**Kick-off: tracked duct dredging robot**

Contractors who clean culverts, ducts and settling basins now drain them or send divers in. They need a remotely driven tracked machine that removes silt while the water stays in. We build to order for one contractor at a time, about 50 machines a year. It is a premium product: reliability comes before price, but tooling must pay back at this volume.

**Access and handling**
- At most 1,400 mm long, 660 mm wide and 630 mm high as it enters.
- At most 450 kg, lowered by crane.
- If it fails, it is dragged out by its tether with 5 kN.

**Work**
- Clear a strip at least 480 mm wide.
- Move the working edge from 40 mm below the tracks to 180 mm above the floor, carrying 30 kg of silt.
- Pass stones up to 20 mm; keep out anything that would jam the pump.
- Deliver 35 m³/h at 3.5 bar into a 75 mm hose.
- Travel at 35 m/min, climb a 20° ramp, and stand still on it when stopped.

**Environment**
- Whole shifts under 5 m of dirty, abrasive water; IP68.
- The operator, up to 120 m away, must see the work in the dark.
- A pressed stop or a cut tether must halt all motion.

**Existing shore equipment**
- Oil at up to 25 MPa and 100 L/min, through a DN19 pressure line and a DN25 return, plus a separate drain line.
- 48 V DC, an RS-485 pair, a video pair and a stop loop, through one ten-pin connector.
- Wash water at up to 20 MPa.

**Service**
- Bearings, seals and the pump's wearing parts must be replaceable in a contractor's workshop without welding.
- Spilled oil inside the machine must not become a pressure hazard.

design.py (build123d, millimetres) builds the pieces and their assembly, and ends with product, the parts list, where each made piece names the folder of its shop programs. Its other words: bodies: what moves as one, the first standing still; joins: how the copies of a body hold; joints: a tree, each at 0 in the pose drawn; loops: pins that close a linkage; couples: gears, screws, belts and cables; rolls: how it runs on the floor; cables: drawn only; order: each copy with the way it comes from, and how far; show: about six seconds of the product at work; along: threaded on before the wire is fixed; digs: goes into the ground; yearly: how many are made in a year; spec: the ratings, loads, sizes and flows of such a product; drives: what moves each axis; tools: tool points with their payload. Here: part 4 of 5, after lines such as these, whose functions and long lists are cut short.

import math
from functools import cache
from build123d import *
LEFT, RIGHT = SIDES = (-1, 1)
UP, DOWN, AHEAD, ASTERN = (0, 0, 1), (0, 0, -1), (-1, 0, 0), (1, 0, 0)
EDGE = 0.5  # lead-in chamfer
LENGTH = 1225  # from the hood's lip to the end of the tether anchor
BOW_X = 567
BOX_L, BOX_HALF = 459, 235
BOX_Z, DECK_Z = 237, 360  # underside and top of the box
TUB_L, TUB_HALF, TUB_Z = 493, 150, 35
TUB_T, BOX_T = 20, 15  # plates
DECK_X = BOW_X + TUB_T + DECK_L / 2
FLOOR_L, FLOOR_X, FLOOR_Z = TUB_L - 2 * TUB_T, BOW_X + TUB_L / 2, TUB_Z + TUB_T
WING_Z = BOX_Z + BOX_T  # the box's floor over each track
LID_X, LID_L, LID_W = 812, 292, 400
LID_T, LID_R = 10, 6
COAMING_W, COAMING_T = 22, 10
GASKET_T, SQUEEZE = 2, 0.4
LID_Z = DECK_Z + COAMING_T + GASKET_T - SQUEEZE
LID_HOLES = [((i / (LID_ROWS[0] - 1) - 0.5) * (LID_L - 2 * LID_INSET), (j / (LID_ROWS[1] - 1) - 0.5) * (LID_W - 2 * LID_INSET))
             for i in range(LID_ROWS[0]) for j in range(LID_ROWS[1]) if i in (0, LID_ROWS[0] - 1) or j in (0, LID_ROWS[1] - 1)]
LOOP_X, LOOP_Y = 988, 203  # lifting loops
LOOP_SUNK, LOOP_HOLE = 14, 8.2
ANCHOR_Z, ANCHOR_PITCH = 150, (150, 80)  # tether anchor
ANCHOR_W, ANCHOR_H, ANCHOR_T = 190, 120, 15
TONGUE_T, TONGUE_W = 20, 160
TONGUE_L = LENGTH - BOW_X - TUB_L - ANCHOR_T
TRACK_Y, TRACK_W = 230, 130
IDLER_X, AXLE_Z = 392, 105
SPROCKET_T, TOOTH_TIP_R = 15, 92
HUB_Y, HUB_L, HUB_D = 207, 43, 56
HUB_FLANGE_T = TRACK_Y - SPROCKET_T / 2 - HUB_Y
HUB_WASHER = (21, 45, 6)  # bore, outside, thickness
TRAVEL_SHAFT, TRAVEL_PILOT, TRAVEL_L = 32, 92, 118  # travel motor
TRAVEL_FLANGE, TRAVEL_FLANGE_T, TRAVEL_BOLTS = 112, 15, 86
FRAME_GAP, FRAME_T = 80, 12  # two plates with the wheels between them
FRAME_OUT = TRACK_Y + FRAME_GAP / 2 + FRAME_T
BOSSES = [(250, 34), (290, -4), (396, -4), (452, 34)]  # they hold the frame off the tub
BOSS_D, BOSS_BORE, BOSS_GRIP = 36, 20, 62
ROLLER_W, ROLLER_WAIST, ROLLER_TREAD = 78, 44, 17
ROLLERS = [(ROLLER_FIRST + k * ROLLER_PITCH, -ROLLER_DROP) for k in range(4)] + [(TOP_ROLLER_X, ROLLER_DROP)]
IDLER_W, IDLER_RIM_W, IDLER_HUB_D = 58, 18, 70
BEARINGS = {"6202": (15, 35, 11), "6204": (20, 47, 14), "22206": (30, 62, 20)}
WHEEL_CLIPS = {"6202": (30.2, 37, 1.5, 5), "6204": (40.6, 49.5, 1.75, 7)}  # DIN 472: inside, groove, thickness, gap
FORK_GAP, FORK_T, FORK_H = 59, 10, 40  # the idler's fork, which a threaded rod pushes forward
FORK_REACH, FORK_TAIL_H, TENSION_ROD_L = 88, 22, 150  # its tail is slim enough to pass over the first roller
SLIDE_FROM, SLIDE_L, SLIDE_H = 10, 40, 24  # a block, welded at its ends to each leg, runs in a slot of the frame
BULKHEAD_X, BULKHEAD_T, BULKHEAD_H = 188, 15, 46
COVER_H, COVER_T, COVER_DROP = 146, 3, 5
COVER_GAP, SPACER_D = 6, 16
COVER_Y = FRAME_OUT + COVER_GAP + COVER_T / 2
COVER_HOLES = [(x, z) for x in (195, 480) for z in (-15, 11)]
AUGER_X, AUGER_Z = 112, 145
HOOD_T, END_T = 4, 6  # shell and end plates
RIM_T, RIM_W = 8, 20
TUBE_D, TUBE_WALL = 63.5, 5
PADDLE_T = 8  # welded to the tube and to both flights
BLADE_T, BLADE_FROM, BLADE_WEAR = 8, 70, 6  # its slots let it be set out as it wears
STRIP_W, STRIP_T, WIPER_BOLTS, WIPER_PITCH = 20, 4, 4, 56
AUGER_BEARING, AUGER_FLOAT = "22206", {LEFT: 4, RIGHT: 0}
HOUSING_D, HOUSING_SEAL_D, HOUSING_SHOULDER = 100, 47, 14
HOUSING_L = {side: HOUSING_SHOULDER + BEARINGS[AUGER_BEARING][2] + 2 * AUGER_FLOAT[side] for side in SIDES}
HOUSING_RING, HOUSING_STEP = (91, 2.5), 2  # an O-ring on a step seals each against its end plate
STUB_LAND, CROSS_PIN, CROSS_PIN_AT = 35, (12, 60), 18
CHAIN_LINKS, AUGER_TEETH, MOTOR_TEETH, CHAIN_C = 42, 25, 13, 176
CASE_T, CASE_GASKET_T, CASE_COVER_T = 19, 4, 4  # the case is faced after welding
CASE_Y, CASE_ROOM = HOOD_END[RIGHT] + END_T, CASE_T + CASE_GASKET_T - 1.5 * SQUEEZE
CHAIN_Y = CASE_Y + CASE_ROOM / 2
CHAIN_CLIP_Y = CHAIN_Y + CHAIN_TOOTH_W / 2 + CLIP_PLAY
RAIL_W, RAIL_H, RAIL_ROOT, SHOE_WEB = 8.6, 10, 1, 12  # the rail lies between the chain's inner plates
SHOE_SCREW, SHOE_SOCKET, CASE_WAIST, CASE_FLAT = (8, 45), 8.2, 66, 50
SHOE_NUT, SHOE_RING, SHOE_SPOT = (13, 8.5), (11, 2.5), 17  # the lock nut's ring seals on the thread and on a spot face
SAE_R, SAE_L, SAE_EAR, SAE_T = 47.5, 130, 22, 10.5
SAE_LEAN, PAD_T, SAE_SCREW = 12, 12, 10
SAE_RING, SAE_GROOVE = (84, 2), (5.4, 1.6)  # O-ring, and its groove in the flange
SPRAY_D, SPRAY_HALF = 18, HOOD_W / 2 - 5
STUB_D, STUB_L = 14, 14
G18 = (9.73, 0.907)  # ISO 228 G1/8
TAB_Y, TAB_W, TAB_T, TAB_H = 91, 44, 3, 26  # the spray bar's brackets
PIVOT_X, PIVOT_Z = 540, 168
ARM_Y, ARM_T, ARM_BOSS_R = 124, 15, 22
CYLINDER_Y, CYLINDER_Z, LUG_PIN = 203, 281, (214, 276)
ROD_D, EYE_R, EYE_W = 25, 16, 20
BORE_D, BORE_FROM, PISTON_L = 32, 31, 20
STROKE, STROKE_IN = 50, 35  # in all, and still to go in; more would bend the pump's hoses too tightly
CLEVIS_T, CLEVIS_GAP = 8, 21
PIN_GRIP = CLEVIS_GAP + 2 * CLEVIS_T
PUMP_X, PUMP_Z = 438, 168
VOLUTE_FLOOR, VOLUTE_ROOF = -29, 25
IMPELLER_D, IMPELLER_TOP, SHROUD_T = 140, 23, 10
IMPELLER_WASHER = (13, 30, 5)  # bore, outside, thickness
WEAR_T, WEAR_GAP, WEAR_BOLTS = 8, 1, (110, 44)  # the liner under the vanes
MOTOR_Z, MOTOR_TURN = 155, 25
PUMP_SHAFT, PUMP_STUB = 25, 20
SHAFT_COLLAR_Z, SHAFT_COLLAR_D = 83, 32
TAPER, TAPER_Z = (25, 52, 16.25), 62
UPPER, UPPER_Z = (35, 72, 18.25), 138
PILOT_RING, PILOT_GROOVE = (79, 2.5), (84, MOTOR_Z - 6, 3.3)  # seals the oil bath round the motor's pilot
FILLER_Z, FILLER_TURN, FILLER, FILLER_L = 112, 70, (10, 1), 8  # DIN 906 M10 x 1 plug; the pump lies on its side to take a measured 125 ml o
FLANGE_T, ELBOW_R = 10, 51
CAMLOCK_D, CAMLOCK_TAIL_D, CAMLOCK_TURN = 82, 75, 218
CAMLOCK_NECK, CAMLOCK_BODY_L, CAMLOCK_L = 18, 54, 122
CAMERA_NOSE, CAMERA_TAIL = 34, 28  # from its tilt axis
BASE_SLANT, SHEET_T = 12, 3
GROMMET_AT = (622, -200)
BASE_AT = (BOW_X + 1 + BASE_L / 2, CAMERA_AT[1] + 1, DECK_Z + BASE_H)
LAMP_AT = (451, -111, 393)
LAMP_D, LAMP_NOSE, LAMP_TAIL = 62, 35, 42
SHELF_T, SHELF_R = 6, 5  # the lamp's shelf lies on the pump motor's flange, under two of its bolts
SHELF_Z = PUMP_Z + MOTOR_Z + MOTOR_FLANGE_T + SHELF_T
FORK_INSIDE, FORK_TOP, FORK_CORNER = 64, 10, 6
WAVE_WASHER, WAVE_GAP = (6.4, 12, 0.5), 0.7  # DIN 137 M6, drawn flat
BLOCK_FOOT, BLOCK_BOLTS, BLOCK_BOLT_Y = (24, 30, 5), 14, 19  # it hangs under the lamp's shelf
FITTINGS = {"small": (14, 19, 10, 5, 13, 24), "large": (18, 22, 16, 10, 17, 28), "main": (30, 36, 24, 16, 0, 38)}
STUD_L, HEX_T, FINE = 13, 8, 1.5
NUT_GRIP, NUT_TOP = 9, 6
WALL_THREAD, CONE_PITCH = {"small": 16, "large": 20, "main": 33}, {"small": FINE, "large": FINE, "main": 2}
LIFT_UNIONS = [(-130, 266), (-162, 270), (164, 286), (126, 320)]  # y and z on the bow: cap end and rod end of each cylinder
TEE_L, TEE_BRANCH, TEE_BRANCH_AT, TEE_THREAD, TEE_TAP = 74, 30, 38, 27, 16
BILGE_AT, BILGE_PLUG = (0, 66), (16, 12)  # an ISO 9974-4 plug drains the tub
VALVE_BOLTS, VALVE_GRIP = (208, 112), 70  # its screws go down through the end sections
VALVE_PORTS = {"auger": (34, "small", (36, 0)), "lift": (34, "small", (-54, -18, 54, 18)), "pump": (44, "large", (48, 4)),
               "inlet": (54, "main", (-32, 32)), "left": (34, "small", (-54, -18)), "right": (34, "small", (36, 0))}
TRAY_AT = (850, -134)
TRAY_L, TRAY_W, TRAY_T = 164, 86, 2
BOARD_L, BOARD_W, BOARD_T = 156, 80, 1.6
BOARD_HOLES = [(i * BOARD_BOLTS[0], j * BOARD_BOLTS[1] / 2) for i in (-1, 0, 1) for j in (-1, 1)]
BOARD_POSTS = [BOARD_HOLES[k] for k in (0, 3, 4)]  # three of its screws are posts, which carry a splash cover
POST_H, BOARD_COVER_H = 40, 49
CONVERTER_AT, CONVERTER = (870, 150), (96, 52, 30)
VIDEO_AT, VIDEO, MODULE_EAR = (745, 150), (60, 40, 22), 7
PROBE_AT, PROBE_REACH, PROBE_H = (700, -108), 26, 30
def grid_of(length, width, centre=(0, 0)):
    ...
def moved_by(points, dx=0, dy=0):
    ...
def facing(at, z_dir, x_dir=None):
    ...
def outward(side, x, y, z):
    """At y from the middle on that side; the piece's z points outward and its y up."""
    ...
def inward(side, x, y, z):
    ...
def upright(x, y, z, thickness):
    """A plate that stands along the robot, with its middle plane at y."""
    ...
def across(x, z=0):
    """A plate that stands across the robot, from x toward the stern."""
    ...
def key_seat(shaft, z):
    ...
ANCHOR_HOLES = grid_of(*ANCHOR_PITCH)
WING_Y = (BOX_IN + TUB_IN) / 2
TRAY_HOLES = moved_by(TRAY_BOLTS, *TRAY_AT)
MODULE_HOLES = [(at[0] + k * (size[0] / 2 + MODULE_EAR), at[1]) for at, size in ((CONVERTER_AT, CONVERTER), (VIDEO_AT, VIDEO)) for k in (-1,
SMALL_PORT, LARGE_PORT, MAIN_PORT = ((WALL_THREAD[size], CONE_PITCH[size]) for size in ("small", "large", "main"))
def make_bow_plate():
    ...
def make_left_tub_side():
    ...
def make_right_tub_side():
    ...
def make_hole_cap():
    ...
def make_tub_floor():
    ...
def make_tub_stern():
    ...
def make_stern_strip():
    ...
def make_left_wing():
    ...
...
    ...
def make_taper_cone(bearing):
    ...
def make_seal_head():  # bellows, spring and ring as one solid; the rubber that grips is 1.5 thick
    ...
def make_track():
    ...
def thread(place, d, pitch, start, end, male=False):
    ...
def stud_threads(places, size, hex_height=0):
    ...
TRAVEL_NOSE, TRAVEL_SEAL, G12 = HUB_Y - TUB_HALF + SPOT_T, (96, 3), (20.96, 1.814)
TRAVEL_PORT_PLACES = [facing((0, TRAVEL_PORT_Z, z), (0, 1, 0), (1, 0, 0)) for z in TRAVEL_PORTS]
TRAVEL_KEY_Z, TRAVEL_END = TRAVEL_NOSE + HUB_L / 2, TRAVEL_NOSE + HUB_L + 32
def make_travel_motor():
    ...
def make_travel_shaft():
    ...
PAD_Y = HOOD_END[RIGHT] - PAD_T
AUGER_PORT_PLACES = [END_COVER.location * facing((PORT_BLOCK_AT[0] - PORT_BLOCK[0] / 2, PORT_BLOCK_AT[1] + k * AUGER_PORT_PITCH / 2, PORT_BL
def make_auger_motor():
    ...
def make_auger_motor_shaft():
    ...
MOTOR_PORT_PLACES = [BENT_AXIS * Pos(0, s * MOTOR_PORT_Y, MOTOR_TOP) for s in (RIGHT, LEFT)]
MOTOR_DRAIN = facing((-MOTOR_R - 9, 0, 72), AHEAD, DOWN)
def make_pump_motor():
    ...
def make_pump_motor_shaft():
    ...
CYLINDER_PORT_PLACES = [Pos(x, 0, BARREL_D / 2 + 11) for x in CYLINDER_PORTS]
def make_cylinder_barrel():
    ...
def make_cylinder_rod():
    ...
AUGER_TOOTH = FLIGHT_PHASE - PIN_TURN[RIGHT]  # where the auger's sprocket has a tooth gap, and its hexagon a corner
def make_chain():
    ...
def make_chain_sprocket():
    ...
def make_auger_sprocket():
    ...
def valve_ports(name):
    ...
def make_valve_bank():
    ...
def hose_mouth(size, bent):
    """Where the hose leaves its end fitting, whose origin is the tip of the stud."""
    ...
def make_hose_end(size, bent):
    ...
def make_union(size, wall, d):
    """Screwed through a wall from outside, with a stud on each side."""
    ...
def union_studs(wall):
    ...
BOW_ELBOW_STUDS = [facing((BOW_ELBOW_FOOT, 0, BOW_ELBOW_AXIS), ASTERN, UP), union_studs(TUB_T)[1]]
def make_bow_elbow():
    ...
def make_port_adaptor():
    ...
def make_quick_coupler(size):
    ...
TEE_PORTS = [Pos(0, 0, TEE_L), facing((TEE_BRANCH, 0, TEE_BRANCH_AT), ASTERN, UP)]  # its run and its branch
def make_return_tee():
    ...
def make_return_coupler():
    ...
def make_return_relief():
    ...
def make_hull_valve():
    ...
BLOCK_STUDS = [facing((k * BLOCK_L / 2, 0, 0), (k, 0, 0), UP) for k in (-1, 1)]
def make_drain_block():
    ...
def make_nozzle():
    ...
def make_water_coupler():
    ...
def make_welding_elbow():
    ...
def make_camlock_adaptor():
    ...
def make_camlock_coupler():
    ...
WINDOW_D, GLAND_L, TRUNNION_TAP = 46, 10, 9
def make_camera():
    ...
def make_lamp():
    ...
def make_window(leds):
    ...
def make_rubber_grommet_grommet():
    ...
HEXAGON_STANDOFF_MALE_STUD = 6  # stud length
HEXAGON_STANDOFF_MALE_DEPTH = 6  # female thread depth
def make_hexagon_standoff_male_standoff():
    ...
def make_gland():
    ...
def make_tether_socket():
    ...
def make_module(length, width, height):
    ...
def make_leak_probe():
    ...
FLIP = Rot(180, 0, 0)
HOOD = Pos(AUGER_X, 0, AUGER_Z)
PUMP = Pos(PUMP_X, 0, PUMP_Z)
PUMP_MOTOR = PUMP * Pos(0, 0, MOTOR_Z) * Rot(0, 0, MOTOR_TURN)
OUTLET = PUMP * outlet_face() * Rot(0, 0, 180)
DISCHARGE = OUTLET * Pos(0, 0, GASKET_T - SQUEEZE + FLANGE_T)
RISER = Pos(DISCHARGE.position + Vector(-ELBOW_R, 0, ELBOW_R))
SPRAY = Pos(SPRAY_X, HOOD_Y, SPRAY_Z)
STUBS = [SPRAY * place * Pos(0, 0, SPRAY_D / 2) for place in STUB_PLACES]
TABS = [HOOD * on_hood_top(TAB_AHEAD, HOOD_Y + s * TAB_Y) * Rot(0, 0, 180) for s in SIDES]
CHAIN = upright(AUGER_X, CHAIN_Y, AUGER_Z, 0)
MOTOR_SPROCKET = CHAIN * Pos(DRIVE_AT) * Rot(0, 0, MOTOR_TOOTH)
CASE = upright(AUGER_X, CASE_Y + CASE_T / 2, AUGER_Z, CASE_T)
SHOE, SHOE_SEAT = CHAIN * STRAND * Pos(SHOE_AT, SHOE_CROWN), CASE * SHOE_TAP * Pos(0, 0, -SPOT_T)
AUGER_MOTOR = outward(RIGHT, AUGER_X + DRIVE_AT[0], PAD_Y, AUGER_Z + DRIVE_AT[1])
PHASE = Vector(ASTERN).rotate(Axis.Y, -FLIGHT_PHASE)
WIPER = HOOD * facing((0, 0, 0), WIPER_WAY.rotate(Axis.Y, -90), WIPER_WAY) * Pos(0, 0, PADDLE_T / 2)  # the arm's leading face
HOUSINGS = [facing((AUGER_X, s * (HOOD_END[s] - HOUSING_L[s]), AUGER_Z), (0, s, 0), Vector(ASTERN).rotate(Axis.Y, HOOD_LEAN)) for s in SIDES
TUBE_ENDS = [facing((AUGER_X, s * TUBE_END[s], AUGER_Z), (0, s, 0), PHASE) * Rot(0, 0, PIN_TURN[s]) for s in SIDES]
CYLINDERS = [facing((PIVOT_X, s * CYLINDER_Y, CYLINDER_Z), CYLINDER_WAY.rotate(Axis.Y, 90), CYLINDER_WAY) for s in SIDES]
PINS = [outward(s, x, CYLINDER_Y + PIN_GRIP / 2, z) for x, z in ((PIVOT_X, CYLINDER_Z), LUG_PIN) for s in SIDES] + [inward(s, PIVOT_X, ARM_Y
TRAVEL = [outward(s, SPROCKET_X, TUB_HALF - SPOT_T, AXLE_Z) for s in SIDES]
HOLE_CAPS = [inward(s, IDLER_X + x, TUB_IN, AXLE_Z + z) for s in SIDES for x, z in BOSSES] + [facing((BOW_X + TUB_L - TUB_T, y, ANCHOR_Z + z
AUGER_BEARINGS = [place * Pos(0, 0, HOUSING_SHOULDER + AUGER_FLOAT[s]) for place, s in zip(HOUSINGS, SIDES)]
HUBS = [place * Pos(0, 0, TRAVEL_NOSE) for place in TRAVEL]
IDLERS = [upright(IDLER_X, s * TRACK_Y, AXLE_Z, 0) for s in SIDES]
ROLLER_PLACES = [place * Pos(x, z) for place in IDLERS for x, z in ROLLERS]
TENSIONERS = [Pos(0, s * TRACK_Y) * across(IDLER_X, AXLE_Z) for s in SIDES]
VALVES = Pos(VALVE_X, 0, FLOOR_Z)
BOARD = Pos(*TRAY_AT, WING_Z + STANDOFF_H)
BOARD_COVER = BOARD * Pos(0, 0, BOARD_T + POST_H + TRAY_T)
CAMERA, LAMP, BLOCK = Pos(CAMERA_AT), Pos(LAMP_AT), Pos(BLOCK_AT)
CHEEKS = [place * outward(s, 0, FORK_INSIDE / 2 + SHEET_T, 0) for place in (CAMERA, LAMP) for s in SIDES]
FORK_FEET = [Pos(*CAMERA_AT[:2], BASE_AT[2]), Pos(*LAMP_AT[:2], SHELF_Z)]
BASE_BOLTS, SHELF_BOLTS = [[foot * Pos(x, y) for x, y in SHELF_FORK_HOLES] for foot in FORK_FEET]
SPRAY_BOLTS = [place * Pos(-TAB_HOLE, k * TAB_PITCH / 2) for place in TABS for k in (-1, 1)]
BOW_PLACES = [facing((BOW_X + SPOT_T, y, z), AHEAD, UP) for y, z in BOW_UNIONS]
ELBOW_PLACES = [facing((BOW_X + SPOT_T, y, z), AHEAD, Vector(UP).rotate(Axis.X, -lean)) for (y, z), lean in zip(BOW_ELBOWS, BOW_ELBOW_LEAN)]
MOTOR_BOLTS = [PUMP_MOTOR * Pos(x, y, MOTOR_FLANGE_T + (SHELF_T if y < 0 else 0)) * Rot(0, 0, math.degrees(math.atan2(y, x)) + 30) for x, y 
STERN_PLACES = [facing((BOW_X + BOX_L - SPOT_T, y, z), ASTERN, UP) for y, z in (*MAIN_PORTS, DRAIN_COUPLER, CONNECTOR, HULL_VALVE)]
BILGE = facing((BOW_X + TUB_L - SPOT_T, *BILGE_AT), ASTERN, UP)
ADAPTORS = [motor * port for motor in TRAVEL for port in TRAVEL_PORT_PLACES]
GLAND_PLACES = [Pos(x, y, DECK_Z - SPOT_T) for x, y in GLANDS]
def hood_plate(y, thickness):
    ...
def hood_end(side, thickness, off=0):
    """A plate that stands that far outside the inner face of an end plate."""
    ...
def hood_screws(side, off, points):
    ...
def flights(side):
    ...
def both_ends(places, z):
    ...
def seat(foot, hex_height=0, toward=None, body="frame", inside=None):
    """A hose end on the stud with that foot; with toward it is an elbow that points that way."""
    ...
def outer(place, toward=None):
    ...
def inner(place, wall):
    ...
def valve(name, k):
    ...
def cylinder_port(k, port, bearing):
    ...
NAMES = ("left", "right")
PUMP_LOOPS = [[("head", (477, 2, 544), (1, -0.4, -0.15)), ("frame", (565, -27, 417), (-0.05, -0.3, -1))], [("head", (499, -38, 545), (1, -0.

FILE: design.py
LIFT_LOOPS = [[("left barrel", (430, -169, 331), (-0.6, 0.9, -1)), ("frame", (460, -129, 277), (1, 0.2, -0.55))], [("left barrel", (449, -155, 340), (0.2, 1, -1)), ("frame", (470, -149, 276), (1, -0.65, -0.75))],
              [("right barrel", (501, 113, 356), (0.2, -1, -0.2)), ("frame", (516, 82, 317), (0.3, 0.05, -1))], [("right barrel", (440, 160, 351), (0.55, -1, -0.25)), ("frame", (491, 123, 325), (1, 0.15, -0.55))]]
AUGER_SAGS = [[("head", (281, 176, 285), (1, 0.05, -0.95)), ("frame", (397, 126, 268), (1, -0.75, 0.45))], [("head", (280, 164, 251), (1, -0.35, -0.7)), ("frame", (398, 102, 259), (1, -0.1, 0.25))]]
# The drain valve rises with the head, so its outlet hose turns inboard along the bow
DRAIN_LOOP = [("head", (504, -120, 304), (1, 0.05, -0.35)), ("frame", (532, -87, 266), (-0.15, 1, -0.5))]
# Size, first end, points on the way (body, place, direction), last end
HOSES = [
    *[("large", seat(PUMP_MOTOR * MOTOR_PORT_PLACES[k], HEX_T, (1, 0.05, 0), "head"), loop, seat(ELBOW_PLACES[k] * BOW_ELBOW_STUDS[0])) for k, loop in enumerate(PUMP_LOOPS)],
    *[("small", cylinder_port(k // 2, k % 2, bearing), LIFT_LOOPS[k], outer(BOW_PLACES[k], toward)) for k, (bearing, toward) in enumerate(((160, None), (35, None), (95, (0, -1, 0)), (42, None)))],
    *[("small", seat(AUGER_MOTOR * AUGER_PORT_PLACES[k], 4, body="head"), sag, outer(BOW_PLACES[5 - k])) for k, sag in enumerate(AUGER_SAGS)],
    ("small", seat(PUMP_MOTOR * MOTOR_DRAIN, 4, (0, -0.7, -1), "head"), [], seat(BLOCK * BLOCK_STUDS[0], toward=(0, 1, 0.65), body="head")),
    ("small", seat(BLOCK * BLOCK_STUDS[1], body="head"), DRAIN_LOOP, outer(BOW_PLACES[6], (0, -1, 0))),
    ("small", inner(BOW_PLACES[6], TUB_T), [("frame", (690, 14, 280), (1, 0, 0.8)), ("frame", (790, -50, 322), (1, -0.7, 0)), ("frame", (920, -104, 316), (1, 0, -0.1))], inner(STERN_PLACES[2], BOX_T)),
    *[("large", valve("pump", k), [], inner(ELBOW_PLACES[k], TUB_T)) for k in (0, 1)],
    *[("main", valve("inlet", k), [], inner(STERN_PLACES[k], BOX_T)) for k in (0, 1)],
    *[("small", valve("lift", k), [], inner(BOW_PLACES[k], TUB_T)) for k in range(len(LIFT_UNIONS))],
    *[("small", valve("auger", k), [], inner(BOW_PLACES[4 + k], TUB_T)) for k in (0, 1)],
]
for k, name in enumerate(NAMES):
    for port in (0, 1):
        ends = valve(name, port), seat(ADAPTORS[2 * k + port], HEX_T, inside="wall")
        a, b = ((end["place"] * hose_mouth("small", False)).position for end in ends)
        HOSES.append(("small", ends[0], [("frame", (*tuple((a + b) / 2)[:2], b.Z + math.hypot(b.X - a.X, b.Y - a.Y) / 2), (b.X - a.X, b.Y - a.Y, 0))], ends[1]))
END_NAMES = {("small", False): "Small hose end", ("small", True): "Small hose elbow", ("large", False): "Large hose end", ("large", True): "Large hose elbow", ("main", False): "Main hose end"}
HOSE_ENDS = {kind: [end for size, a, _, b in HOSES for end in (a, b) if (size, end["bent"]) == kind] for kind in END_NAMES}


def hose_ends(size, bent):
    return [end["place"] * make_hose_end(size, bent) for end in HOSE_ENDS[size, bent]]


def placed(piece, places):
    return [place * piece for place in places]


if __name__ == "__main__":
    cheek = (CLEVIS_GAP + CLEVIS_T) / 2
    roller_span, idler_span = bearing_span(ROLLER_W, "6202"), bearing_span(IDLER_W, "6204")
    lower, upper = PUMP * Pos(0, 0, TAPER_Z), PUMP * Pos(0, 0, UPPER_Z) * FLIP
    cover_places = [outward(s, IDLER_X + x, FRAME_OUT, AXLE_Z + z) for s in SIDES for x, z in COVER_HOLES]
    assembly = Compound(children=[
        Pos(FLOOR_X, 0, TUB_Z) * make_tub_floor(),  # Tub floor-1
        upright(BOW_X + TUB_T, TUB_T / 2 - TUB_HALF, TUB_Z, TUB_T) * make_left_tub_side(),  # Left tub side-1
        upright(BOW_X + TUB_T, TUB_HALF - TUB_T / 2, TUB_Z, TUB_T) * make_right_tub_side(),  # Right tub side-1
        *placed(make_hole_cap(), HOLE_CAPS),  # Hole cap
        across(BOW_X, TUB_Z) * make_bow_plate(),  # Bow plate-1
        across(BOW_X + TUB_L - TUB_T, TUB_Z) * make_tub_stern(),  # Tub stern-1
        Pos(BOW_X + BOX_L - BOX_T, 0, BOX_Z - BOX_T) * make_stern_strip(),  # Stern strip-1
        Pos(DECK_X, -WING_Y, BOX_Z) * make_left_wing(),  # Left wing-1
        Pos(DECK_X, WING_Y, BOX_Z) * make_right_wing(),  # Right wing-1
        *placed(make_box_side(), [upright(BOW_X, s * (BOX_HALF - BOX_T / 2), BOX_Z, BOX_T) for s in SIDES]),  # Box side
        across(BOW_X + BOX_L - BOX_T, BOX_Z) * make_box_stern(),  # Box stern-1
        Pos(DECK_X, 0, DECK_Z - BOX_T) * make_deck(),  # Deck-1
        Pos(LID_X, 0, DECK_Z) * make_coaming(),  # Coaming-1
        Pos(LID_X, 0, DECK_Z + COAMING_T - SQUEEZE / 2) * make_lid_gasket(),  # Lid gasket-1
        Pos(LID_X, 0, LID_Z) * make_lid(),  # Lid-1
        *placed(make_cap_screw(6, 20), [Pos(LID_X + x, y, LID_Z + LID_T) for x, y in LID_HOLES]),  # Lid screw
        *placed(make_lifting_loop(), [Pos(LOOP_X, s * LOOP_Y, DECK_Z - LOOP_SUNK) for s in SIDES]),  # Lifting loop
        *placed(make_clevis_plate(), [upright(PIVOT_X, s * CYLINDER_Y + k * cheek, CYLINDER_Z, CLEVIS_T) for s in SIDES for k in (-1, 1)]),  # Clevis plate

        *placed(make_pivot_plate(), [upright(PIVOT_X, s * ARM_Y + k * cheek, PIVOT_Z, CLEVIS_T) for s in SIDES for k in (-1, 1)]),  # Pivot plate
        across(BOW_X + TUB_L, ANCHOR_Z) * make_anchor_plate(),  # Anchor plate-1
        Pos(LENGTH - TONGUE_L, 0, ANCHOR_Z - TONGUE_T / 2) * make_anchor_tongue(),  # Anchor tongue-1
        *placed(make_cap_screw(12, 30), [across(BOW_X + TUB_L + ANCHOR_T, ANCHOR_Z) * Pos(y, z) for y, z in ANCHOR_HOLES]),  # Anchor screw

        Pos(BASE_AT) * make_camera_base(),  # Camera base-1
        Pos(*LAMP_AT[:2], SHELF_Z - SHELF_T) * make_lamp_shelf(),  # Lamp shelf-1
        FORK_FEET[0] * make_camera_fork(),  # Camera fork-1
        FORK_FEET[1] * make_lamp_fork(),  # Lamp fork-1
        *placed(make_button_screw(5, 14), [place * Pos(0, 0, SHEET_T) for place in BASE_BOLTS]),  # Base screw
        *placed(make_lock_nut(5), [place * FLIP * Pos(0, 0, SHEET_T) for place in BASE_BOLTS]),  # Base nut
        *placed(make_button_screw(5, 8), [place * Pos(0, 0, SHEET_T) for place in SHELF_BOLTS]),  # Fork screw
        CAMERA * make_camera(),  # Camera-1
        CAMERA * facing((6 - CAMERA_NOSE, 0, 0), AHEAD) * make_window(6),  # Camera window-1
        LAMP * make_lamp(),  # Lamp-1
        LAMP * facing((6 - LAMP_NOSE, 0, 0), AHEAD) * make_window(0),  # Lamp window-1
        *placed(make_wave_washer(), CHEEKS),  # Tilt washer
        *placed(make_button_screw(6, 10), [place * Pos(0, 0, WAVE_GAP) for place in CHEEKS]),  # Tilt screw
        Pos(*GROMMET_AT, BASE_AT[2]) * make_rubber_grommet_grommet(),  # Grommet-1

        *placed(make_frame_plate(), [upright(IDLER_X, s * (TRACK_Y + k * (FRAME_GAP + FRAME_T) / 2), AXLE_Z, FRAME_T) for s in SIDES for k in (-1, 1)]),  # Frame plate
        *placed(make_frame_boss(), [outward(s, IDLER_X + x, TUB_HALF, AXLE_Z + z) for s in SIDES for x, z in BOSSES]),  # Frame boss
        *placed(make_cap_screw(12, 80), [outward(s, IDLER_X + x, TUB_HALF + BOSS_GRIP, AXLE_Z + z) for s in SIDES for x, z in BOSSES]),  # Frame screw
        *placed(make_frame_bulkhead(), [place * Pos(0, 0, BULKHEAD_X) for place in TENSIONERS]),  # Frame bulkhead
        *placed(make_roller(), ROLLER_PLACES),  # Roller
        *placed(make_roller_axle(), ROLLER_PLACES),  # Roller axle
        *placed(make_inner_ring("6202"), both_ends(ROLLER_PLACES, roller_span)),  # Roller inner ring
        *placed(make_outer_ring("6202"), both_ends(ROLLER_PLACES, roller_span)),  # Roller outer ring
        *placed(make_circlip(*WHEEL_CLIPS["6202"]), both_ends(ROLLER_PLACES, clip_grooves(ROLLER_W, "6202")[0][1] + 0.05)),  # Roller circlip
        *placed(make_lip_seal(15, 35), [place * FLIP for place in both_ends(ROLLER_PLACES, ROLLER_W / 2 - EDGE)]),  # Roller seal
        *placed(make_button_screw(8, 25), both_ends(ROLLER_PLACES, FRAME_GAP / 2 + FRAME_T)),  # Roller screw
        *placed(make_idler(), IDLERS),  # Idler
        *placed(make_idler_axle(), IDLERS),  # Idler axle
        *placed(make_inner_ring("6204"), both_ends(IDLERS, idler_span)),  # Idler inner ring
        *placed(make_outer_ring("6204"), both_ends(IDLERS, idler_span)),  # Idler outer ring
        *placed(make_circlip(*WHEEL_CLIPS["6204"]), both_ends(IDLERS, clip_grooves(IDLER_W, "6204")[0][1] + 0.05)),  # Idler circlip
        *placed(make_lip_seal(20, 47), [place * FLIP for place in both_ends(IDLERS, IDLER_W / 2 - EDGE)]),  # Idler seal
        *placed(make_fork_leg(), both_ends(IDLERS, FORK_GAP / 2)),  # Fork leg
        *placed(make_fork_slide(), [place * Pos(SLIDE_FROM + SLIDE_L / 2) for place in both_ends(IDLERS, FORK_GAP / 2 + FORK_T)]),  # Fork slide
        *placed(make_cap_screw(10, 25), both_ends(IDLERS, FORK_GAP / 2 + FORK_T)),  # Idler screw
        *placed(make_fork_bar(), [place * Pos(0, 0, FORK_REACH) for place in TENSIONERS]),  # Fork bar
        *placed(make_tension_rod(), [place * Pos(0, 0, FORK_REACH + TENSION_ROD_L) for place in TENSIONERS]),  # Tension rod
        *placed(make_nut(16), [place * Pos(0, 0, BULKHEAD_X + z) for place in TENSIONERS for z in (-NUTS[16][1], BULKHEAD_T)]),  # Tension nut
        *placed(make_travel_motor(), TRAVEL),  # Travel motor
        *placed(make_travel_shaft(), TRAVEL),  # Travel shaft
        *placed(make_o_ring(*TRAVEL_SEAL), [place * Pos(0, 0, 1.2) for place in TRAVEL]),  # Travel O-ring
        *placed(make_cap_screw(10, 25), [place * Pos(x, y, TRAVEL_FLANGE_T) for place in TRAVEL for x, y in grid_of(TRAVEL_BOLTS, TRAVEL_BOLTS)]),  # Travel screw
        *placed(make_key(TRAVEL_SHAFT), [place * key_seat(TRAVEL_SHAFT, TRAVEL_KEY_Z) for place in TRAVEL]),  # Travel key
        *placed(make_sprocket_hub(), HUBS),  # Sprocket hub
        *placed(make_sprocket(), [place * Pos(0, 0, HUB_FLANGE_T) for place in HUBS]),  # Sprocket
        *placed(make_cap_screw(8, 30), [place * Pos(x, y, HUB_FLANGE_T + SPROCKET_T) for place in HUBS for x, y in HUB_HOLES]),  # Sprocket screw
        *placed(make_hub_washer(), [place * Pos(0, 0, HUB_L) for place in HUBS]),  # Hub washer
        *placed(make_lock_nut(20), [place * Pos(0, 0, HUB_L + HUB_WASHER[2]) for place in HUBS]),  # Hub nut
        *placed(make_track(), IDLERS),  # Track
        *placed(make_cover_spacer(), cover_places),  # Cover spacer
        upright(IDLER_X, -COVER_Y, AXLE_Z, COVER_T) * make_left_track_cover(),  # Left track cover-1
        upright(IDLER_X, COVER_Y, AXLE_Z, COVER_T) * make_right_track_cover(),  # Right track cover-1
        *placed(make_cap_screw(6, 20), [place * Pos(0, 0, COVER_GAP + COVER_T) for place in cover_places]),  # Cover screw

        HOOD * make_hood_shell(),  # Hood shell-1
        hood_end(LEFT, RIM_T, -RIM_T) * make_hood_rim(),  # Hood rim-1
        hood_end(LEFT, END_T) * make_left_plate(),  # Left plate-1
        hood_end(RIGHT, END_T) * make_right_plate(),  # Right plate-1
        *placed(make_cap_screw(6, 14), hood_screws(LEFT, 0, RIM_HOLES)),  # Rim screw
        hood_end(RIGHT, PAD_T, -PAD_T) * Pos(DRIVE_AT) * make_motor_pad(),  # Motor pad-1
        HOOD * make_grate_plate(),  # Grate plate-1
        *placed(make_lifting_lug(), [hood_plate(s * (CYLINDER_Y + cheek), CLEVIS_T) for s in SIDES]),  # Lifting lug
        *placed(make_inner_lug(), [hood_plate(s * (CYLINDER_Y - cheek), CLEVIS_T) for s in SIDES]),  # Inner lug
        *placed(make_lift_arm(), [hood_plate(s * ARM_Y, ARM_T) for s in SIDES]),  # Lift arm
        *placed(make_pivot_bush(), both_ends([upright(PIVOT_X, s * ARM_Y, PIVOT_Z, 0) for s in SIDES], ARM_T / 2)),  # Pivot bush
        Pos(PUMP_X, 0, DUCT_TOP) * make_pump_deck(),  # Pump deck-1
        Pos() * make_left_duct_side(),  # Left duct side-1
        Pos() * make_right_duct_side(),  # Right duct side-1
        Pos() * make_duct_floor(),  # Duct floor-1
        *placed(make_cylinder_barrel(), CYLINDERS),  # Cylinder barrel
        *placed(make_cylinder_rod(), CYLINDERS),  # Cylinder rod
        *placed(make_clevis_pin(), PINS),  # Clevis pin
        *placed(make_pin_shim(), [place * Pos(0, 0, -PIN_GRIP - PIN_SHIM[2]) for place in PINS]),  # Pin shim
        *placed(make_circlip(PIN_GROOVE[0], 20.6, 1, 3.3), [place * Pos(0, 0, PIN_GROOVE_Z - 1.05) for place in PINS]),  # Pin circlip

        HOOD * facing((0, 0, 0), (0, 1, 0), PHASE) * make_auger_tube(),  # Auger tube-1
        *placed(make_auger_hub(), TUBE_ENDS),  # Auger hub
        *placed(make_left_flight(), flights(LEFT)),  # Left flight
        *placed(make_right_flight(), flights(RIGHT)[:-1]),  # Right flight
        flights(RIGHT)[-1] * make_right_end_flight(),  # Right end flight-1
        HOOD * facing(PHASE * TUBE_D / 2, PHASE.rotate(Axis.Y, 90), PHASE) * make_auger_paddle(),  # Auger paddle-1
        WIPER * Pos(0, 0, -PADDLE_T) * make_wiper_arm(),  # Wiper arm-1
        WIPER * make_wiper_blade(),  # Wiper blade-1
        WIPER * Pos(0, 0, BLADE_T) * make_wiper_strip(),  # Wiper strip-1
        *placed(make_cap_screw(6, 20), [WIPER * Pos(x, y, BLADE_T + STRIP_T) for x, y in WIPER_HOLES]),  # Wiper screw
        TUBE_ENDS[0] * make_idle_stub(),  # Idle stub-1
        TUBE_ENDS[1] * make_drive_stub(),  # Drive stub-1
        *placed(make_cross_pin(), [place * cross_hole(-CROSS_PIN[1]) for place in TUBE_ENDS]),  # Stub pin
        HOUSINGS[0] * make_idle_housing(),  # Idle housing-1
        HOUSINGS[1] * make_auger_housing(),  # Auger housing-1
        *placed(make_lip_seal(STUB_LAND - STUB_PLAY, HOUSING_SEAL_D), [place * Pos(0, 0, EDGE) for place in HOUSINGS]),  # Auger seal
        *placed(make_inner_ring(AUGER_BEARING), AUGER_BEARINGS),  # Auger inner ring
        *placed(make_outer_ring(AUGER_BEARING), AUGER_BEARINGS),  # Auger outer ring
        *placed(make_o_ring(*HOUSING_RING), [place * Pos(0, 0, HOUSING_L[s] - HOUSING_STEP / 2) for place, s in zip(HOUSINGS, SIDES)]),  # Housing O-ring
        *placed(make_bonded_seal(), hood_screws(LEFT, 0, HOUSING_HOLES)),  # Bonded seal
        *placed(make_cap_screw(8, 20), hood_screws(LEFT, BONDED_SEAL[2], HOUSING_HOLES)),  # Left housing screw
        *placed(make_sunk_screw(8, 20), hood_screws(RIGHT, 0, HOUSING_HOLES)),  # Right housing screw
        AUGER_MOTOR * make_auger_motor(),  # Auger motor-1
        AUGER_MOTOR * Pos(0, 0, -SAE_GROOVE[1] / 2) * make_o_ring(*SAE_RING),  # Pad O-ring-1
        MOTOR_SPROCKET * FLIP * Pos(0, 0, PAD_Y - CHAIN_Y) * make_auger_motor_shaft(),  # Auger motor shaft-1
        *placed(make_hex_bolt(SAE_SCREW, 20), [inward(RIGHT, AUGER_X + x, PAD_Y - SAE_T, AUGER_Z + z) for x, z in moved_by(SAE_HOLES, *DRIVE_AT)]),  # Auger motor bolt
        CHAIN * Rot(0, 0, AUGER_TOOTH) * make_auger_sprocket(),  # Auger sprocket-1
        MOTOR_SPROCKET * make_chain_sprocket(),  # Chain sprocket-1
        *placed(make_circlip(SHAFT_GROOVE[0], 30, 1.2, 4), [outward(RIGHT, AUGER_X, CHAIN_CLIP_Y + 0.05, AUGER_Z + z) for z in (0, CHAIN_C)]),  # Sprocket circlip
        CHAIN * make_chain(),  # Chain-1
        SHOE * make_chain_shoe(),  # Chain shoe-1
        SHOE * facing((0, SHOE_WEB + SHOE_SCREW[1], 0), (0, 1, 0), (1, 0, 0)) * make_shoe_screw(),  # Shoe screw-1
        SHOE_SEAT * make_shoe_nut(),  # Shoe nut-1
        SHOE_SEAT * make_shoe_nut_ring(),  # Shoe nut ring-1
        CASE * make_chain_case(),  # Chain case-1
        hood_plate(CASE_Y + (CASE_T + CASE_ROOM) / 2, CASE_GASKET_T) * make_case_gasket(),  # Case gasket-1
        hood_end(RIGHT, CASE_COVER_T, END_T + CASE_ROOM) * make_case_cover(),  # Case cover-1
        *placed(make_sunk_screw(4, 16), hood_screws(RIGHT, CASE_ROOM + CASE_COVER_T, CASE_HOLES)),  # Case screw

        SPRAY * make_spray_tube(),  # Spray tube-1
        *placed(make_spray_cap(), [SPRAY * outward(s, 0, SPRAY_HALF, 0) for s in SIDES]),  # Spray cap
        *placed(make_spray_stub(), STUBS),  # Spray stub
        *placed(make_nozzle(), [place * Pos(0, 0, STUB_L) for place in STUBS[:3]]),  # Nozzle
        STUBS[3] * Pos(0, 0, STUB_L) * make_water_coupler(),  # Water coupler-1
        *placed(make_spray_bracket(), TABS),  # Spray bracket
        *placed(make_button_screw(5, 14), [place * Pos(0, 0, TAB_T) for place in SPRAY_BOLTS]),  # Spray screw
        *placed(make_lock_nut(5), [place * FLIP * Pos(0, 0, HOOD_T) for place in SPRAY_BOLTS]),  # Spray nut

        PUMP * make_pump_casing(),  # Pump casing-1
        PUMP * make_bearing_housing(),  # Bearing housing-1
        PUMP * Pos(0, 0, SPIGOT_GROOVE[1] + SPIGOT_GROOVE[2] / 2) * make_o_ring(*CASING_RING),  # Casing O-ring-1
        *placed(make_hex_bolt(8, 20), [PUMP * Pos(x, y, COVER_TOP) * Rot(0, 0, math.degrees(math.atan2(y, x)) + 30) for x, y in EAR_HOLES]),  # Casing screw
        *placed(make_cap_screw(8, 20), [Pos(PUMP_X + x, y, DUCT_TOP) * FLIP for x, y in FOOT_HOLES]),  # Pump foot screw
        PUMP * Pos(0, 0, VOLUTE_FLOOR) * make_wear_plate(),  # Wear plate-1
        *placed(make_sunk_screw(6, 16), [PUMP * Pos(x, y, VOLUTE_FLOOR + WEAR_T) for x, y in WEAR_HOLES]),  # Wear screw
        PUMP * make_impeller(),  # Impeller-1
        PUMP * make_pump_shaft(),  # Pump shaft-1
        PUMP * Pos(0, 0, IMPELLER_FOOT) * FLIP * make_impeller_washer(),  # Impeller washer-1
        PUMP * Pos(0, 0, IMPELLER_FOOT - IMPELLER_WASHER[2]) * FLIP * make_lock_nut(12),  # Impeller nut-1
        *placed(make_key(PUMP_STUB), [PUMP * key_seat(PUMP_STUB, z) for z in (*PUMP_KEYS, MOTOR_Z + MOTOR_KEY_Z)]),  # Pump key
        PUMP * Pos(0, 0, IMPELLER_TOP) * make_seal_head(),  # Seal head-1
        PUMP * Pos(0, 0, SEAT_Z) * make_seal_seat(),  # Seal seat-1
        lower * make_taper_cup(TAPER),  # Taper cup-1
        lower * make_taper_cone(TAPER),  # Taper cone-1
        upper * make_taper_cup(UPPER),  # Upper cup-1
        upper * make_taper_cone(UPPER),  # Upper cone-1
        PUMP * Pos(0, 0, UPPER_Z) * make_bearing_shim(),  # Bearing shim-1
        PUMP * Pos(0, 0, UPPER_GROOVE[1] + 0.05) * make_circlip(64, UPPER_GROOVE[0], 2.5, 11),  # Bore circlip-1
        PUMP * Pos(0, 0, PILOT_GROOVE[1] + PILOT_GROOVE[2] / 2) * make_o_ring(*PILOT_RING),  # Pilot O-ring-1
        PUMP * FILLER_PLACE * Pos(0, 0, -EDGE) * make_filler_plug(),  # Filler plug-1
        PUMP * DRAIN_PLACE * Pos(0, 0, -EDGE) * make_filler_plug(),  # Drain plug-1
        PUMP * GUIDE_PLACE * make_guide_loop(),  # Guide loop-1
        *placed(make_button_screw(5, 10), [PUMP * place * Pos(0, 0, GUIDE_FLAT[1]) for place in GUIDE_SCREWS]),  # Guide screw
        PUMP * Pos(0, 0, SHAFT_COLLAR_Z) * make_coupling_sleeve(),  # Coupling sleeve-1
        PUMP_MOTOR * make_pump_motor(),  # Pump motor-1
        PUMP * Pos(0, 0, MOTOR_Z) * make_pump_motor_shaft(),  # Pump motor shaft-1
        *placed(make_hex_bolt(8, 30), MOTOR_BOLTS[:2]),  # Pump motor bolt
        *placed(make_hex_bolt(8, 35), MOTOR_BOLTS[2:]),  # Shelf bolt
        OUTLET * Pos(0, 0, -SQUEEZE / 2) * make_discharge_gasket(),  # Discharge gasket-1
        DISCHARGE * Pos(0, 0, -FLANGE_T) * make_discharge_flange(),  # Discharge flange-1
        *placed(make_cap_screw(8, 25), [DISCHARGE * Pos(x, y) for x, y in OUTLET_HOLES]),  # Discharge screw
        DISCHARGE * make_welding_elbow(),  # Discharge elbow-1
        RISER * make_camlock_adaptor(),  # Camlock adaptor-1
        RISER * Pos(0, 0, CAMLOCK_NECK) * Rot(0, 0, CAMLOCK_TURN) * make_camlock_coupler(),  # Camlock coupler-1

        VALVES * make_valve_bank(),  # Valve bank-1
        *placed(make_cap_screw(8, 80), [VALVES * Pos(x, y, VALVE_GRIP) for x, y in grid_of(*VALVE_BOLTS)]),  # Valve screw
        *placed(make_union("small", TUB_T, WALL_THREAD["small"]), BOW_PLACES),  # Bow union
        *placed(make_bow_elbow(), ELBOW_PLACES),  # Bow elbow
        STERN_PLACES[0] * make_quick_coupler("main"),  # Main coupler-1
        STERN_PLACES[1] * make_return_tee(),  # Return tee-1
        STERN_PLACES[1] * TEE_PORTS[0] * make_return_coupler(),  # Return coupler-1
        STERN_PLACES[1] * TEE_PORTS[1] * make_return_relief(),  # Return relief-1
        STERN_PLACES[4] * make_hull_valve(),  # Hull valve-1
        BILGE * make_bilge_plug(),  # Bilge plug-1
        STERN_PLACES[2] * make_quick_coupler("small"),  # Drain coupler-1
        *placed(make_port_adaptor(), ADAPTORS),  # Port adaptor
        BLOCK * make_drain_block(),  # Drain block-1
        *placed(make_cap_screw(4, 10), [FORK_FEET[1] * Pos(x, y, -SHELF_T - BLOCK_FOOT[2]) * FLIP for x, y in SHELF_BLOCK_HOLES]),  # Block screw
        *hose_ends("small", False),  # Small hose end
        *hose_ends("small", True),  # Small hose elbow
        *hose_ends("large", False),  # Large hose end
        *hose_ends("large", True),  # Large hose elbow
        *hose_ends("main", False),  # Main hose end

        Pos(*TRAY_AT, WING_Z) * make_tray(),  # Tray-1
        *placed(make_standoff(), [Pos(x, y, WING_Z) for x, y in moved_by(BOARD_HOLES, *TRAY_AT)]),  # Standoff
        *placed(make_button_screw(4, 8), [Pos(x, y, WING_Z + TRAY_T) for x, y in TRAY_HOLES]),  # Tray screw
        BOARD * make_controller_board(),  # Controller board-1
        *placed(make_cap_screw(3, 6), [BOARD * Pos(*at, BOARD_T) for at in BOARD_HOLES if at not in BOARD_POSTS] + [BOARD_COVER * Pos(at) for at in BOARD_POSTS]),  # Board screw
        *placed(make_hexagon_standoff_male_standoff(), [BOARD * Pos(*at, BOARD_T) for at in BOARD_POSTS]),  # Cover post
        BOARD_COVER * make_board_cover(),  # Board cover-1
        Pos(*CONVERTER_AT, WING_Z) * make_module(*CONVERTER),  # Converter-1
        Pos(*VIDEO_AT, WING_Z) * make_module(*VIDEO),  # Video transmitter-1
        Pos(*PROBE_AT, FLOOR_Z) * make_leak_probe(),  # Leak probe-1
        *placed(make_cap_screw(4, 10), [Pos(x, y, WING_Z + 3) for x, y in MODULE_HOLES] + [Pos(*PROBE_AT, FLOOR_Z + 3)]),  # Module screw
        *placed(make_gland(), GLAND_PLACES),  # Gland
        STERN_PLACES[3] * make_tether_socket(),  # Tether socket-1
    ])


# ---------------------------------------------------------------- product

def copies(piece, *numbers):
    return [f"{piece}-{n}" for n in numbers]


def share(piece, count, k=0):
    """The k-th set of that many copies."""
    return copies(piece, *range(k * count + 1, (k + 1) * count + 1))


def one(*pieces, n=1):
    return [f"{piece}-{n}" for piece in pieces]


def put(names, way=UP, travel=150):
    return {"put": [names] if isinstance(names, str) else names, "from": list(way), "travel": travel}


def put_by(names, *moves):
    return {"put": [names] if isinstance(names, str) else names, "path": [list(move) for move in moves]}


def group(name, first, *later):
    return {"group": name, "steps": [{"put": [first] if isinstance(first, str) else first}, *later]}


def axis_of(place):
    return tuple(Plane(place).z_dir)


def made(name, material="stainless steel 304", finish="#7d7873 stainless steel"):
    return {name: {"folder": name.lower().replace(" ", "_"), "material": material, "finish": finish}}


def unit(name, sold_as, grams, finish="#a3a09a stainless steel", material="stainless steel 316", **more):
    return {name: {"bought": sold_as, "grams": grams, "finish": finish, "material": material, **more}}


HERE, TO_LEFT, TO_RIGHT = Location(), (0, -1, 0), (0, 1, 0)
STAINLESS = ["Tub floor", "Left tub side", "Right tub side", "Hole cap", "Bow plate", "Tub stern", "Stern strip", "Left wing", "Right wing", "Box side", "Box stern", "Deck", "Coaming", "Lid", "Lifting loop", "Clevis plate", "Pivot plate", "Anchor plate", "Anchor tongue",
             "Camera base", "Lamp shelf", "Camera fork", "Lamp fork", "Frame plate", "Frame boss", "Frame bulkhead", "Roller", "Idler", "Fork leg", "Fork bar", "Fork slide", "Cover spacer", "Left track cover", "Right track cover",
             "Hood shell", "Hood rim", "Left plate", "Right plate", "Motor pad", "Lifting lug", "Inner lug", "Lift arm", "Pump deck", "Left duct side", "Right duct side", "Duct floor", "Hub washer", "Impeller washer", "Auger tube", "Left flight", "Right flight", "Right end flight", "Auger paddle",
             "Wiper arm", "Wiper strip", "Auger hub", "Auger housing", "Idle housing", "Grate plate", "Chain case", "Case cover", "Spray tube", "Spray cap", "Spray stub", "Spray bracket", "Discharge flange"]
# Screws without a lock nut go in with thread locker
STANDARD = {"Base screw": "ISO7380 M5x14", "Base nut": "ISO7040 M5", "Spray nut": "ISO7040 M5", "Lid screw": "ISO4762 M6x20", "Anchor screw": "ISO4762 M12x30", "Fork screw": "ISO7380 M5x8", "Tilt screw": "ISO7380 M6x10", "Frame screw": "ISO4762 M12x80", "Roller screw": "ISO7380 M8x25", "Idler screw": "ISO4762 M10x25",
            "Tension rod": f"ROD M16x{TENSION_ROD_L}", "Tension nut": "ISO4032 M16", "Travel screw": "ISO4762 M10x25", "Sprocket screw": "ISO4762 M8x30", "Hub nut": "ISO7040 M20", "Tilt washer": "DIN137 M6", "Cover screw": "ISO4762 M6x20",
            "Rim screw": "ISO4762 M6x14", "Left housing screw": "ISO4762 M8x20", "Right housing screw": "ISO10642 M8x20", "Auger motor bolt": "ISO4017 M10x20", "Case screw": "ISO10642 M4x16", "Spray screw": "ISO7380 M5x14",
            "Wiper screw": "ISO4762 M6x20", "Shoe screw": "ISO4026 M8x45",
            "Casing screw": "ISO4017 M8x20", "Guide screw": "ISO7380 M5x10", "Pump foot screw": "ISO4762 M8x20", "Wear screw": "ISO10642 M6x16", "Impeller nut": "ISO7040 M12", "Pump motor bolt": "ISO4017 M8x30", "Shelf bolt": "ISO4017 M8x35",
            "Discharge screw": "ISO4762 M8x25", "Valve screw": "ISO4762 M8x80", "Block screw": "ISO4762 M4x10", "Tray screw": "ISO7380 M4x8", "Board screw": "ISO4762 M3x6", "Module screw": "ISO4762 M4x10"}
TRAVEL_MOTOR = "orbital hydraulic wheel motor 200 cm3, shaft 32, 25 MPa inlet, 400 N m, with check valves and a 7 MPa shaft seal"
AUGER_DRIVE = "orbital hydraulic motor 80 cm3, SAE A flange, splined shaft 6 x 21 x 25, 25 MPa inlet, 190 N m, with check valves and a 7 MPa shaft seal"
PUMP_DRIVE = "bent-axis hydraulic piston motor 16 cm3, ISO 3019-2 flange, 40 MPa, with speed sensor 5 V"
CYLINDER = f"hydraulic cylinder {BORE_D}/{ROD_D} x {STROKE}, eye ends for 16 mm pins, 250 bar, with a dual counterbalance valve on the barrel"
TAPER_BEARING, UPPER_BEARING = "taper roller bearing 30205, 25 x 52 x 16.25", "taper roller bearing 30207, 35 x 72 x 18.25"
FACE_SEAL, CAMLOCK = "mechanical face seal 25 mm, silicon carbide, rubber bellows", "cam-lever hose coupling DN50, weld-on adaptor and reducing coupler with 75 mm tail"
SEALING_NUT = "sealing lock nut M8, stainless, with a polyamide ring that seals on thread and face"
MUD_SEAL = "triple-lip mud seal {} x {} x 7, stainless case, nbr, packed with grease"
CAMERA_UNIT, LAMP_UNIT = "underwater camera with LED ring, 24 V 8 W, IP68", "underwater LED lamp 24 V 20 W, IP68"
TRUNNIONS = [thread(outward(s, 0, FORK_INSIDE / 2, 0), 6, 1, 0, -TRUNNION_TAP) for s in SIDES]
STEEL, GROUND = {"finish": "steel", "material": "steel C45"}, {"finish": "ground steel", "material": "bearing steel 100Cr6"}
RUBBER, SPRING = {"finish": "black rubber", "material": "rubber NBR"}, {"material": "stainless spring steel 301", "flexible": True}


def wall_threads(size, wall, feet):
    return [thread(HERE, WALL_THREAD[size], CONE_PITCH[size], 0, -wall, True), *stud_threads(feet, size)]


def bearing_unit(name, number, grams, kind="ball bearing {} 2RS"):
    sold_as = (kind + ", stainless, {} x {} x {}").format(number, *BEARINGS[number])
    return {key: value for ring, part in (("inner", 0.35), ("outer", 0.65)) for key, value in unit(f"{name} {ring} ring", sold_as, round(part * grams), "ground steel", "stainless steel 440C").items()}


pieces = {}
for entry in [
    *[made(name) for name in STAINLESS],
    *[made(name, "rubber NBR", "black rubber") for name in ("Lid gasket", "Case gasket", "Discharge gasket", "Wiper blade")],
    *[made(name, "cast iron", "#d2b020 paint") for name in ("Pump casing", "Bearing housing")],
    *[made(name, "stainless steel 420") for name in ("Impeller", "Pump shaft", "Roller axle", "Idler axle", "Idle stub", "Drive stub", "Chain shoe")],
    made("Board cover", "aluminium 5052-H32", "aluminium"), made("Guide loop", finish="#b9a24a stainless steel"),
    made("Sprocket", "wear steel 450 HB", "black paint"), made("Wear plate", "wear steel 450 HB", "steel"), made("Sprocket hub", "alloy steel 42CrMo4", "black paint"), made("Coupling sleeve", "alloy steel 42CrMo4", "steel"),
    made("Clevis pin", "alloy steel 42CrMo4", "chrome"), made("Pivot bush", "phosphor bronze", "bronze"), made("Tray", "aluminium 5052-H32", "aluminium"), made("Controller board", "FR4", "green"),
    *[{name: {"bought": sold_as, "finish": "stainless steel"}} for name, sold_as in STANDARD.items()],
    bearing_unit("Roller", "6202", 45), bearing_unit("Idler", "6204", 106), bearing_unit("Auger", AUGER_BEARING, 290, "self-aligning spherical roller bearing {}, packed with grease"),
    *[{f"{name} O-ring": {"bought": f"ORING {bore}x{cord}"}} for name, (bore, cord) in (("Travel", TRAVEL_SEAL), ("Casing", CASING_RING), ("Housing", HOUSING_RING), ("Pad", SAE_RING), ("Pilot", PILOT_RING))],
    {"Standoff": {"bought": "STANDOFF M3x8"}},
    unit("Gland", "stainless cable gland M12 x 1.5, cable 3 to 6.5 mm, IP68 to 10 bar, with face O-ring", 18, threads=[thread(HERE, 12, FINE, 0, -8, True)]),
    unit("Roller seal", MUD_SEAL.format(15, 35), 11, **RUBBER), unit("Idler seal", MUD_SEAL.format(20, 47), 19, **RUBBER), unit("Auger seal", MUD_SEAL.format(STUB_LAND, HOUSING_SEAL_D), 12, **RUBBER),
    unit("Travel key", "parallel key DIN6885 A 10 x 8 x 36", 21, **STEEL), unit("Pump key", "parallel key DIN6885 A 6 x 6 x 28", 7.5, material="stainless steel 420"),
    unit("Stub pin", "slotted spring pin ISO 8752 {} x {}, heavy duty, martensitic stainless, 104.1 kN".format(*CROSS_PIN), 33, material="stainless steel 420"),
    unit("Pin circlip", "shaft circlip DIN 471 16 x 1", 0.8, **SPRING), unit("Sprocket circlip", "shaft circlip DIN 471 25 x 1.2", 2, **SPRING), unit("Bore circlip", "bore circlip DIN 472 72 x 2.5", 18, **SPRING),
    unit("Roller circlip", "bore circlip DIN 472 35 x 1.5", 4, **SPRING), unit("Idler circlip", "bore circlip DIN 472 47 x 1.75", 7, **SPRING),
    unit("Bearing shim", "shim ring DIN 988 56 x 72 x 1", 12, **STEEL), unit("Pin shim", "shim ring DIN 988 16 x 22 x 1", 1.4),
    unit("Bonded seal", "bonded seal M8, 8.7 x 14 x 1, stainless ring, nitrile lip, 400 bar", 0.6),
    unit("Bilge plug", "screw plug ISO 9974-4 M16 x 1.5 with a captive nitrile seal, stainless, hexagon socket 8", 30, threads=[thread(HERE, BILGE_PLUG[0], FINE, 0, -BILGE_PLUG[1], True)]),
    unit("Shoe nut", SEALING_NUT, 6, threads=[thread(HERE, SHOE_SCREW[0], 1.25, SHOE_RING[1], SHOE_NUT[1])]), unit("Shoe nut ring", SEALING_NUT, 0.1, "black plastic", "PA6"),
    unit("Cover post", "male-female hexagon standoff M3 x 40 + 6, 5.5 across flats, brass", 8.91, "brass", "brass", threads=[thread(HERE, 3, 0.5, -0.75, -HEXAGON_STANDOFF_MALE_STUD, True), thread(HERE, 3, 0.5, POST_H, POST_H - HEXAGON_STANDOFF_MALE_DEPTH)]),
    *[unit(name, "taper screw plug DIN906 M10x1, stainless, hexagon socket 5", 4, threads=[thread(HERE, *FILLER, 0, -FILLER_L, True)]) for name in ("Filler plug", "Drain plug")],
    unit("Track", "rubber track 130 x 56 x 31, with steel links and cords", 9000, "#2a2b2e rubber", "rubber NR"),
    unit("Travel motor", TRAVEL_MOTOR, 7300, "black paint", "cast iron", threads=[thread(place, *G12, 0, -14) for place in TRAVEL_PORT_PLACES]),
    unit("Travel shaft", TRAVEL_MOTOR, 900, "steel", "steel", threads=[thread(HERE, 20, 2.5, TRAVEL_NOSE + HUB_L - 1, TRAVEL_END, True)]),
    unit("Auger motor", AUGER_DRIVE, 5100, "#2b2c36 paint", "cast iron", threads=stud_threads(AUGER_PORT_PLACES, "small", 4)), unit("Auger motor shaft", AUGER_DRIVE, 400, "steel", "steel"),
    unit("Pump motor", PUMP_DRIVE, 5400, "#777777 paint", "cast iron", threads=stud_threads(MOTOR_PORT_PLACES, "large", HEX_T) + stud_threads([MOTOR_DRAIN], "small", 4)), unit("Pump motor shaft", PUMP_DRIVE, 250, "steel", "steel"),
    unit("Cylinder barrel", CYLINDER, 1400, "#8b8b89 stainless steel", threads=stud_threads(CYLINDER_PORT_PLACES, "small", 7)), unit("Cylinder rod", CYLINDER, 1000, "#b4b3ac stainless steel"),
    unit("Chain", f"roller chain 10B-1, {CHAIN_LINKS} pitches, riveted endless", 630, **STEEL), unit("Chain sprocket", f"sprocket 10B-1, {MOTOR_TEETH} hardened teeth, splined bore 6 x 21 x 25", 360, **STEEL),
    unit("Auger sprocket", f"sprocket 10B-1, {AUGER_TEETH} hardened teeth, one-inch hexagon bore", 930, **STEEL),
    unit("Taper cup", TAPER_BEARING, 50, **GROUND), unit("Taper cone", TAPER_BEARING, 100, **GROUND), unit("Upper cup", UPPER_BEARING, 106, **GROUND), unit("Upper cone", UPPER_BEARING, 214, **GROUND),
    unit("Seal head", FACE_SEAL, 40, "dark grey", "rubber NBR bellows, silicon carbide face"), unit("Seal seat", FACE_SEAL, 14, "dark grey", "rubber NBR cup, silicon carbide ring"),
    unit("Discharge elbow", "butt-welding elbow 90 degrees, 60.3 x 3, short radius", 340, material="stainless steel 304"), unit("Camlock adaptor", CAMLOCK, 550), unit("Camlock coupler", CAMLOCK, 1250),
    unit("Nozzle", "flat fan jet nozzle G1/8, 20 MPa", 14, threads=[thread(HERE, *G18, 0, 1 - STUB_TAP, True)]), unit("Water coupler", "water quick coupler G1/8, 25 MPa", 70, threads=[thread(HERE, *G18, 0, 1 - STUB_TAP, True)]),
    unit("Valve bank", "five-section proportional valve bank, 25 MPa, 100 L/min, tank gallery 4 MPa, with port reliefs, dual counterbalance valves on tracks, lift spool open to tank in neutral, nine coils 22 ohm 0.8 A", 19000, "#35507a paint", "cast iron",
         threads=[t for name, (_, size, _) in VALVE_PORTS.items() for t in stud_threads(valve_ports(name), size)]),
    unit("Bow union", "bulkhead union M14 x 1.5 cone, M16 x 1.5 body, with sealing edge", 75, threads=wall_threads("small", TUB_T, union_studs(TUB_T))),
    unit("Bow elbow", "adjustable bulkhead elbow M18 x 1.5 cone, M20 x 1.5 body, with lock nut and O-ring", 140, threads=wall_threads("large", TUB_T, BOW_ELBOW_STUDS)),
    unit("Main coupler", "bulkhead hydraulic quick coupler DN19, 35 MPa, 20S cone, with sealing edge", 680, threads=wall_threads("main", BOX_T, union_studs(BOX_T)[1:])),
    unit("Return tee", "adjustable bulkhead run tee, 20S cone, M33 x 2 body with lock nut and O-ring, ports M33 x 2 and M27 x 2", 620,
         threads=[*wall_threads("main", BOX_T, union_studs(BOX_T)[1:]), *[thread(place, d, 2, 0, -TEE_TAP - 1) for place, d in zip(TEE_PORTS, (WALL_THREAD["main"], TEE_THREAD))]]),
    unit("Return coupler", "screw-to-connect hydraulic coupler DN25, male half, with a check valve that lets oil out only, M33 x 2 stud with O-ring", 850, threads=[thread(HERE, *MAIN_PORT, 0, -TEE_TAP, True)]),
    unit("Return relief", "blow-off relief valve 2.5 MPa, 100 L/min, M27 x 2 stud with O-ring", 190, threads=[thread(HERE, TEE_THREAD, 2, 0, -TEE_TAP, True)]),
    unit("Hull valve", "subsea housing relief valve 0.35 bar, bore 25, with a pull knob to vent, M33 x 2 with face O-ring", 260, threads=[thread(HERE, *MAIN_PORT, 0, -BOX_T, True)]),
    unit("Drain coupler", "bulkhead hydraulic quick coupler DN6, with sealing edge", 210, threads=wall_threads("small", BOX_T, union_studs(BOX_T)[1:])),
    unit("Port adaptor", "male stud adaptor G1/2 to M14 x 1.5 cone", 80, threads=[thread(HERE, *G12, 0, -12, True), *stud_threads([HERE], "small", HEX_T)]),
    unit("Drain block", "in-line hydraulic check valve, M14 x 1.5 cones, with a foot", 250, "black paint", "steel", threads=stud_threads(BLOCK_STUDS, "small")),
    *[unit(name, f"crimped hydraulic hose end M{FITTINGS[size][0]} x {CONE_PITCH[size]}, swivel nut, {'90 degree elbow' if bent else 'straight'}, 25 MPa", {"small": 45, "large": 80, "main": 220}[size], threads=[thread(HERE, FITTINGS[size][0], CONE_PITCH[size], 0, -NUT_GRIP)])
      for (size, bent), name in END_NAMES.items()],
    unit("Camera", CAMERA_UNIT, 800, threads=TRUNNIONS), unit("Camera window", CAMERA_UNIT, 15, "#30343c plastic", "glass"), unit("Lamp", LAMP_UNIT, 850, threads=TRUNNIONS), unit("Lamp window", LAMP_UNIT, 15, "#6a6c6e plastic", "glass"),
    unit("Converter", "potted, isolated DC converter 48 V to 24 V, 15 A, fused input", 320, "aluminium", "aluminium"), unit("Video transmitter", "twisted-pair video transmitter 24 V 2 W", 90, "black paint", "aluminium"),
    unit("Grommet", "rubber grommet for a 12 mm hole, 12 x 8, 3 mm panel", 1.03, "black rubber", "rubber", flexible=True),
    unit("Leak probe", "leak float switch for oil and water, reed contact, closes at a depth of 16 mm, 5 V", 12, "black plastic", "acetal (POM)"),
    unit("Tether socket", "wet-mate power and signal socket, 48 V 10 A, 10 pins, M20 x 1.5, with face O-ring", 180, threads=[thread(HERE, WALL_THREAD["large"], FINE, 0, -BOX_T, True)]),
]:
    pieces.update(entry)

ALL_ENDS = [(f"{name}-{n}", end) for kind, name in END_NAMES.items() for n, end in enumerate(HOSE_ENDS[kind], 1)]
WHEELS = [("Roller", n, f"{NAMES[n // len(ROLLERS)]} roller {n % len(ROLLERS) + 1}", place) for n, place in enumerate(ROLLER_PLACES)] + [("Idler", n, f"{NAMES[n]} idler", place) for n, place in enumerate(IDLERS)]


def ends_on(body):
    return [name for name, end in ALL_ENDS if end["body"] == body]
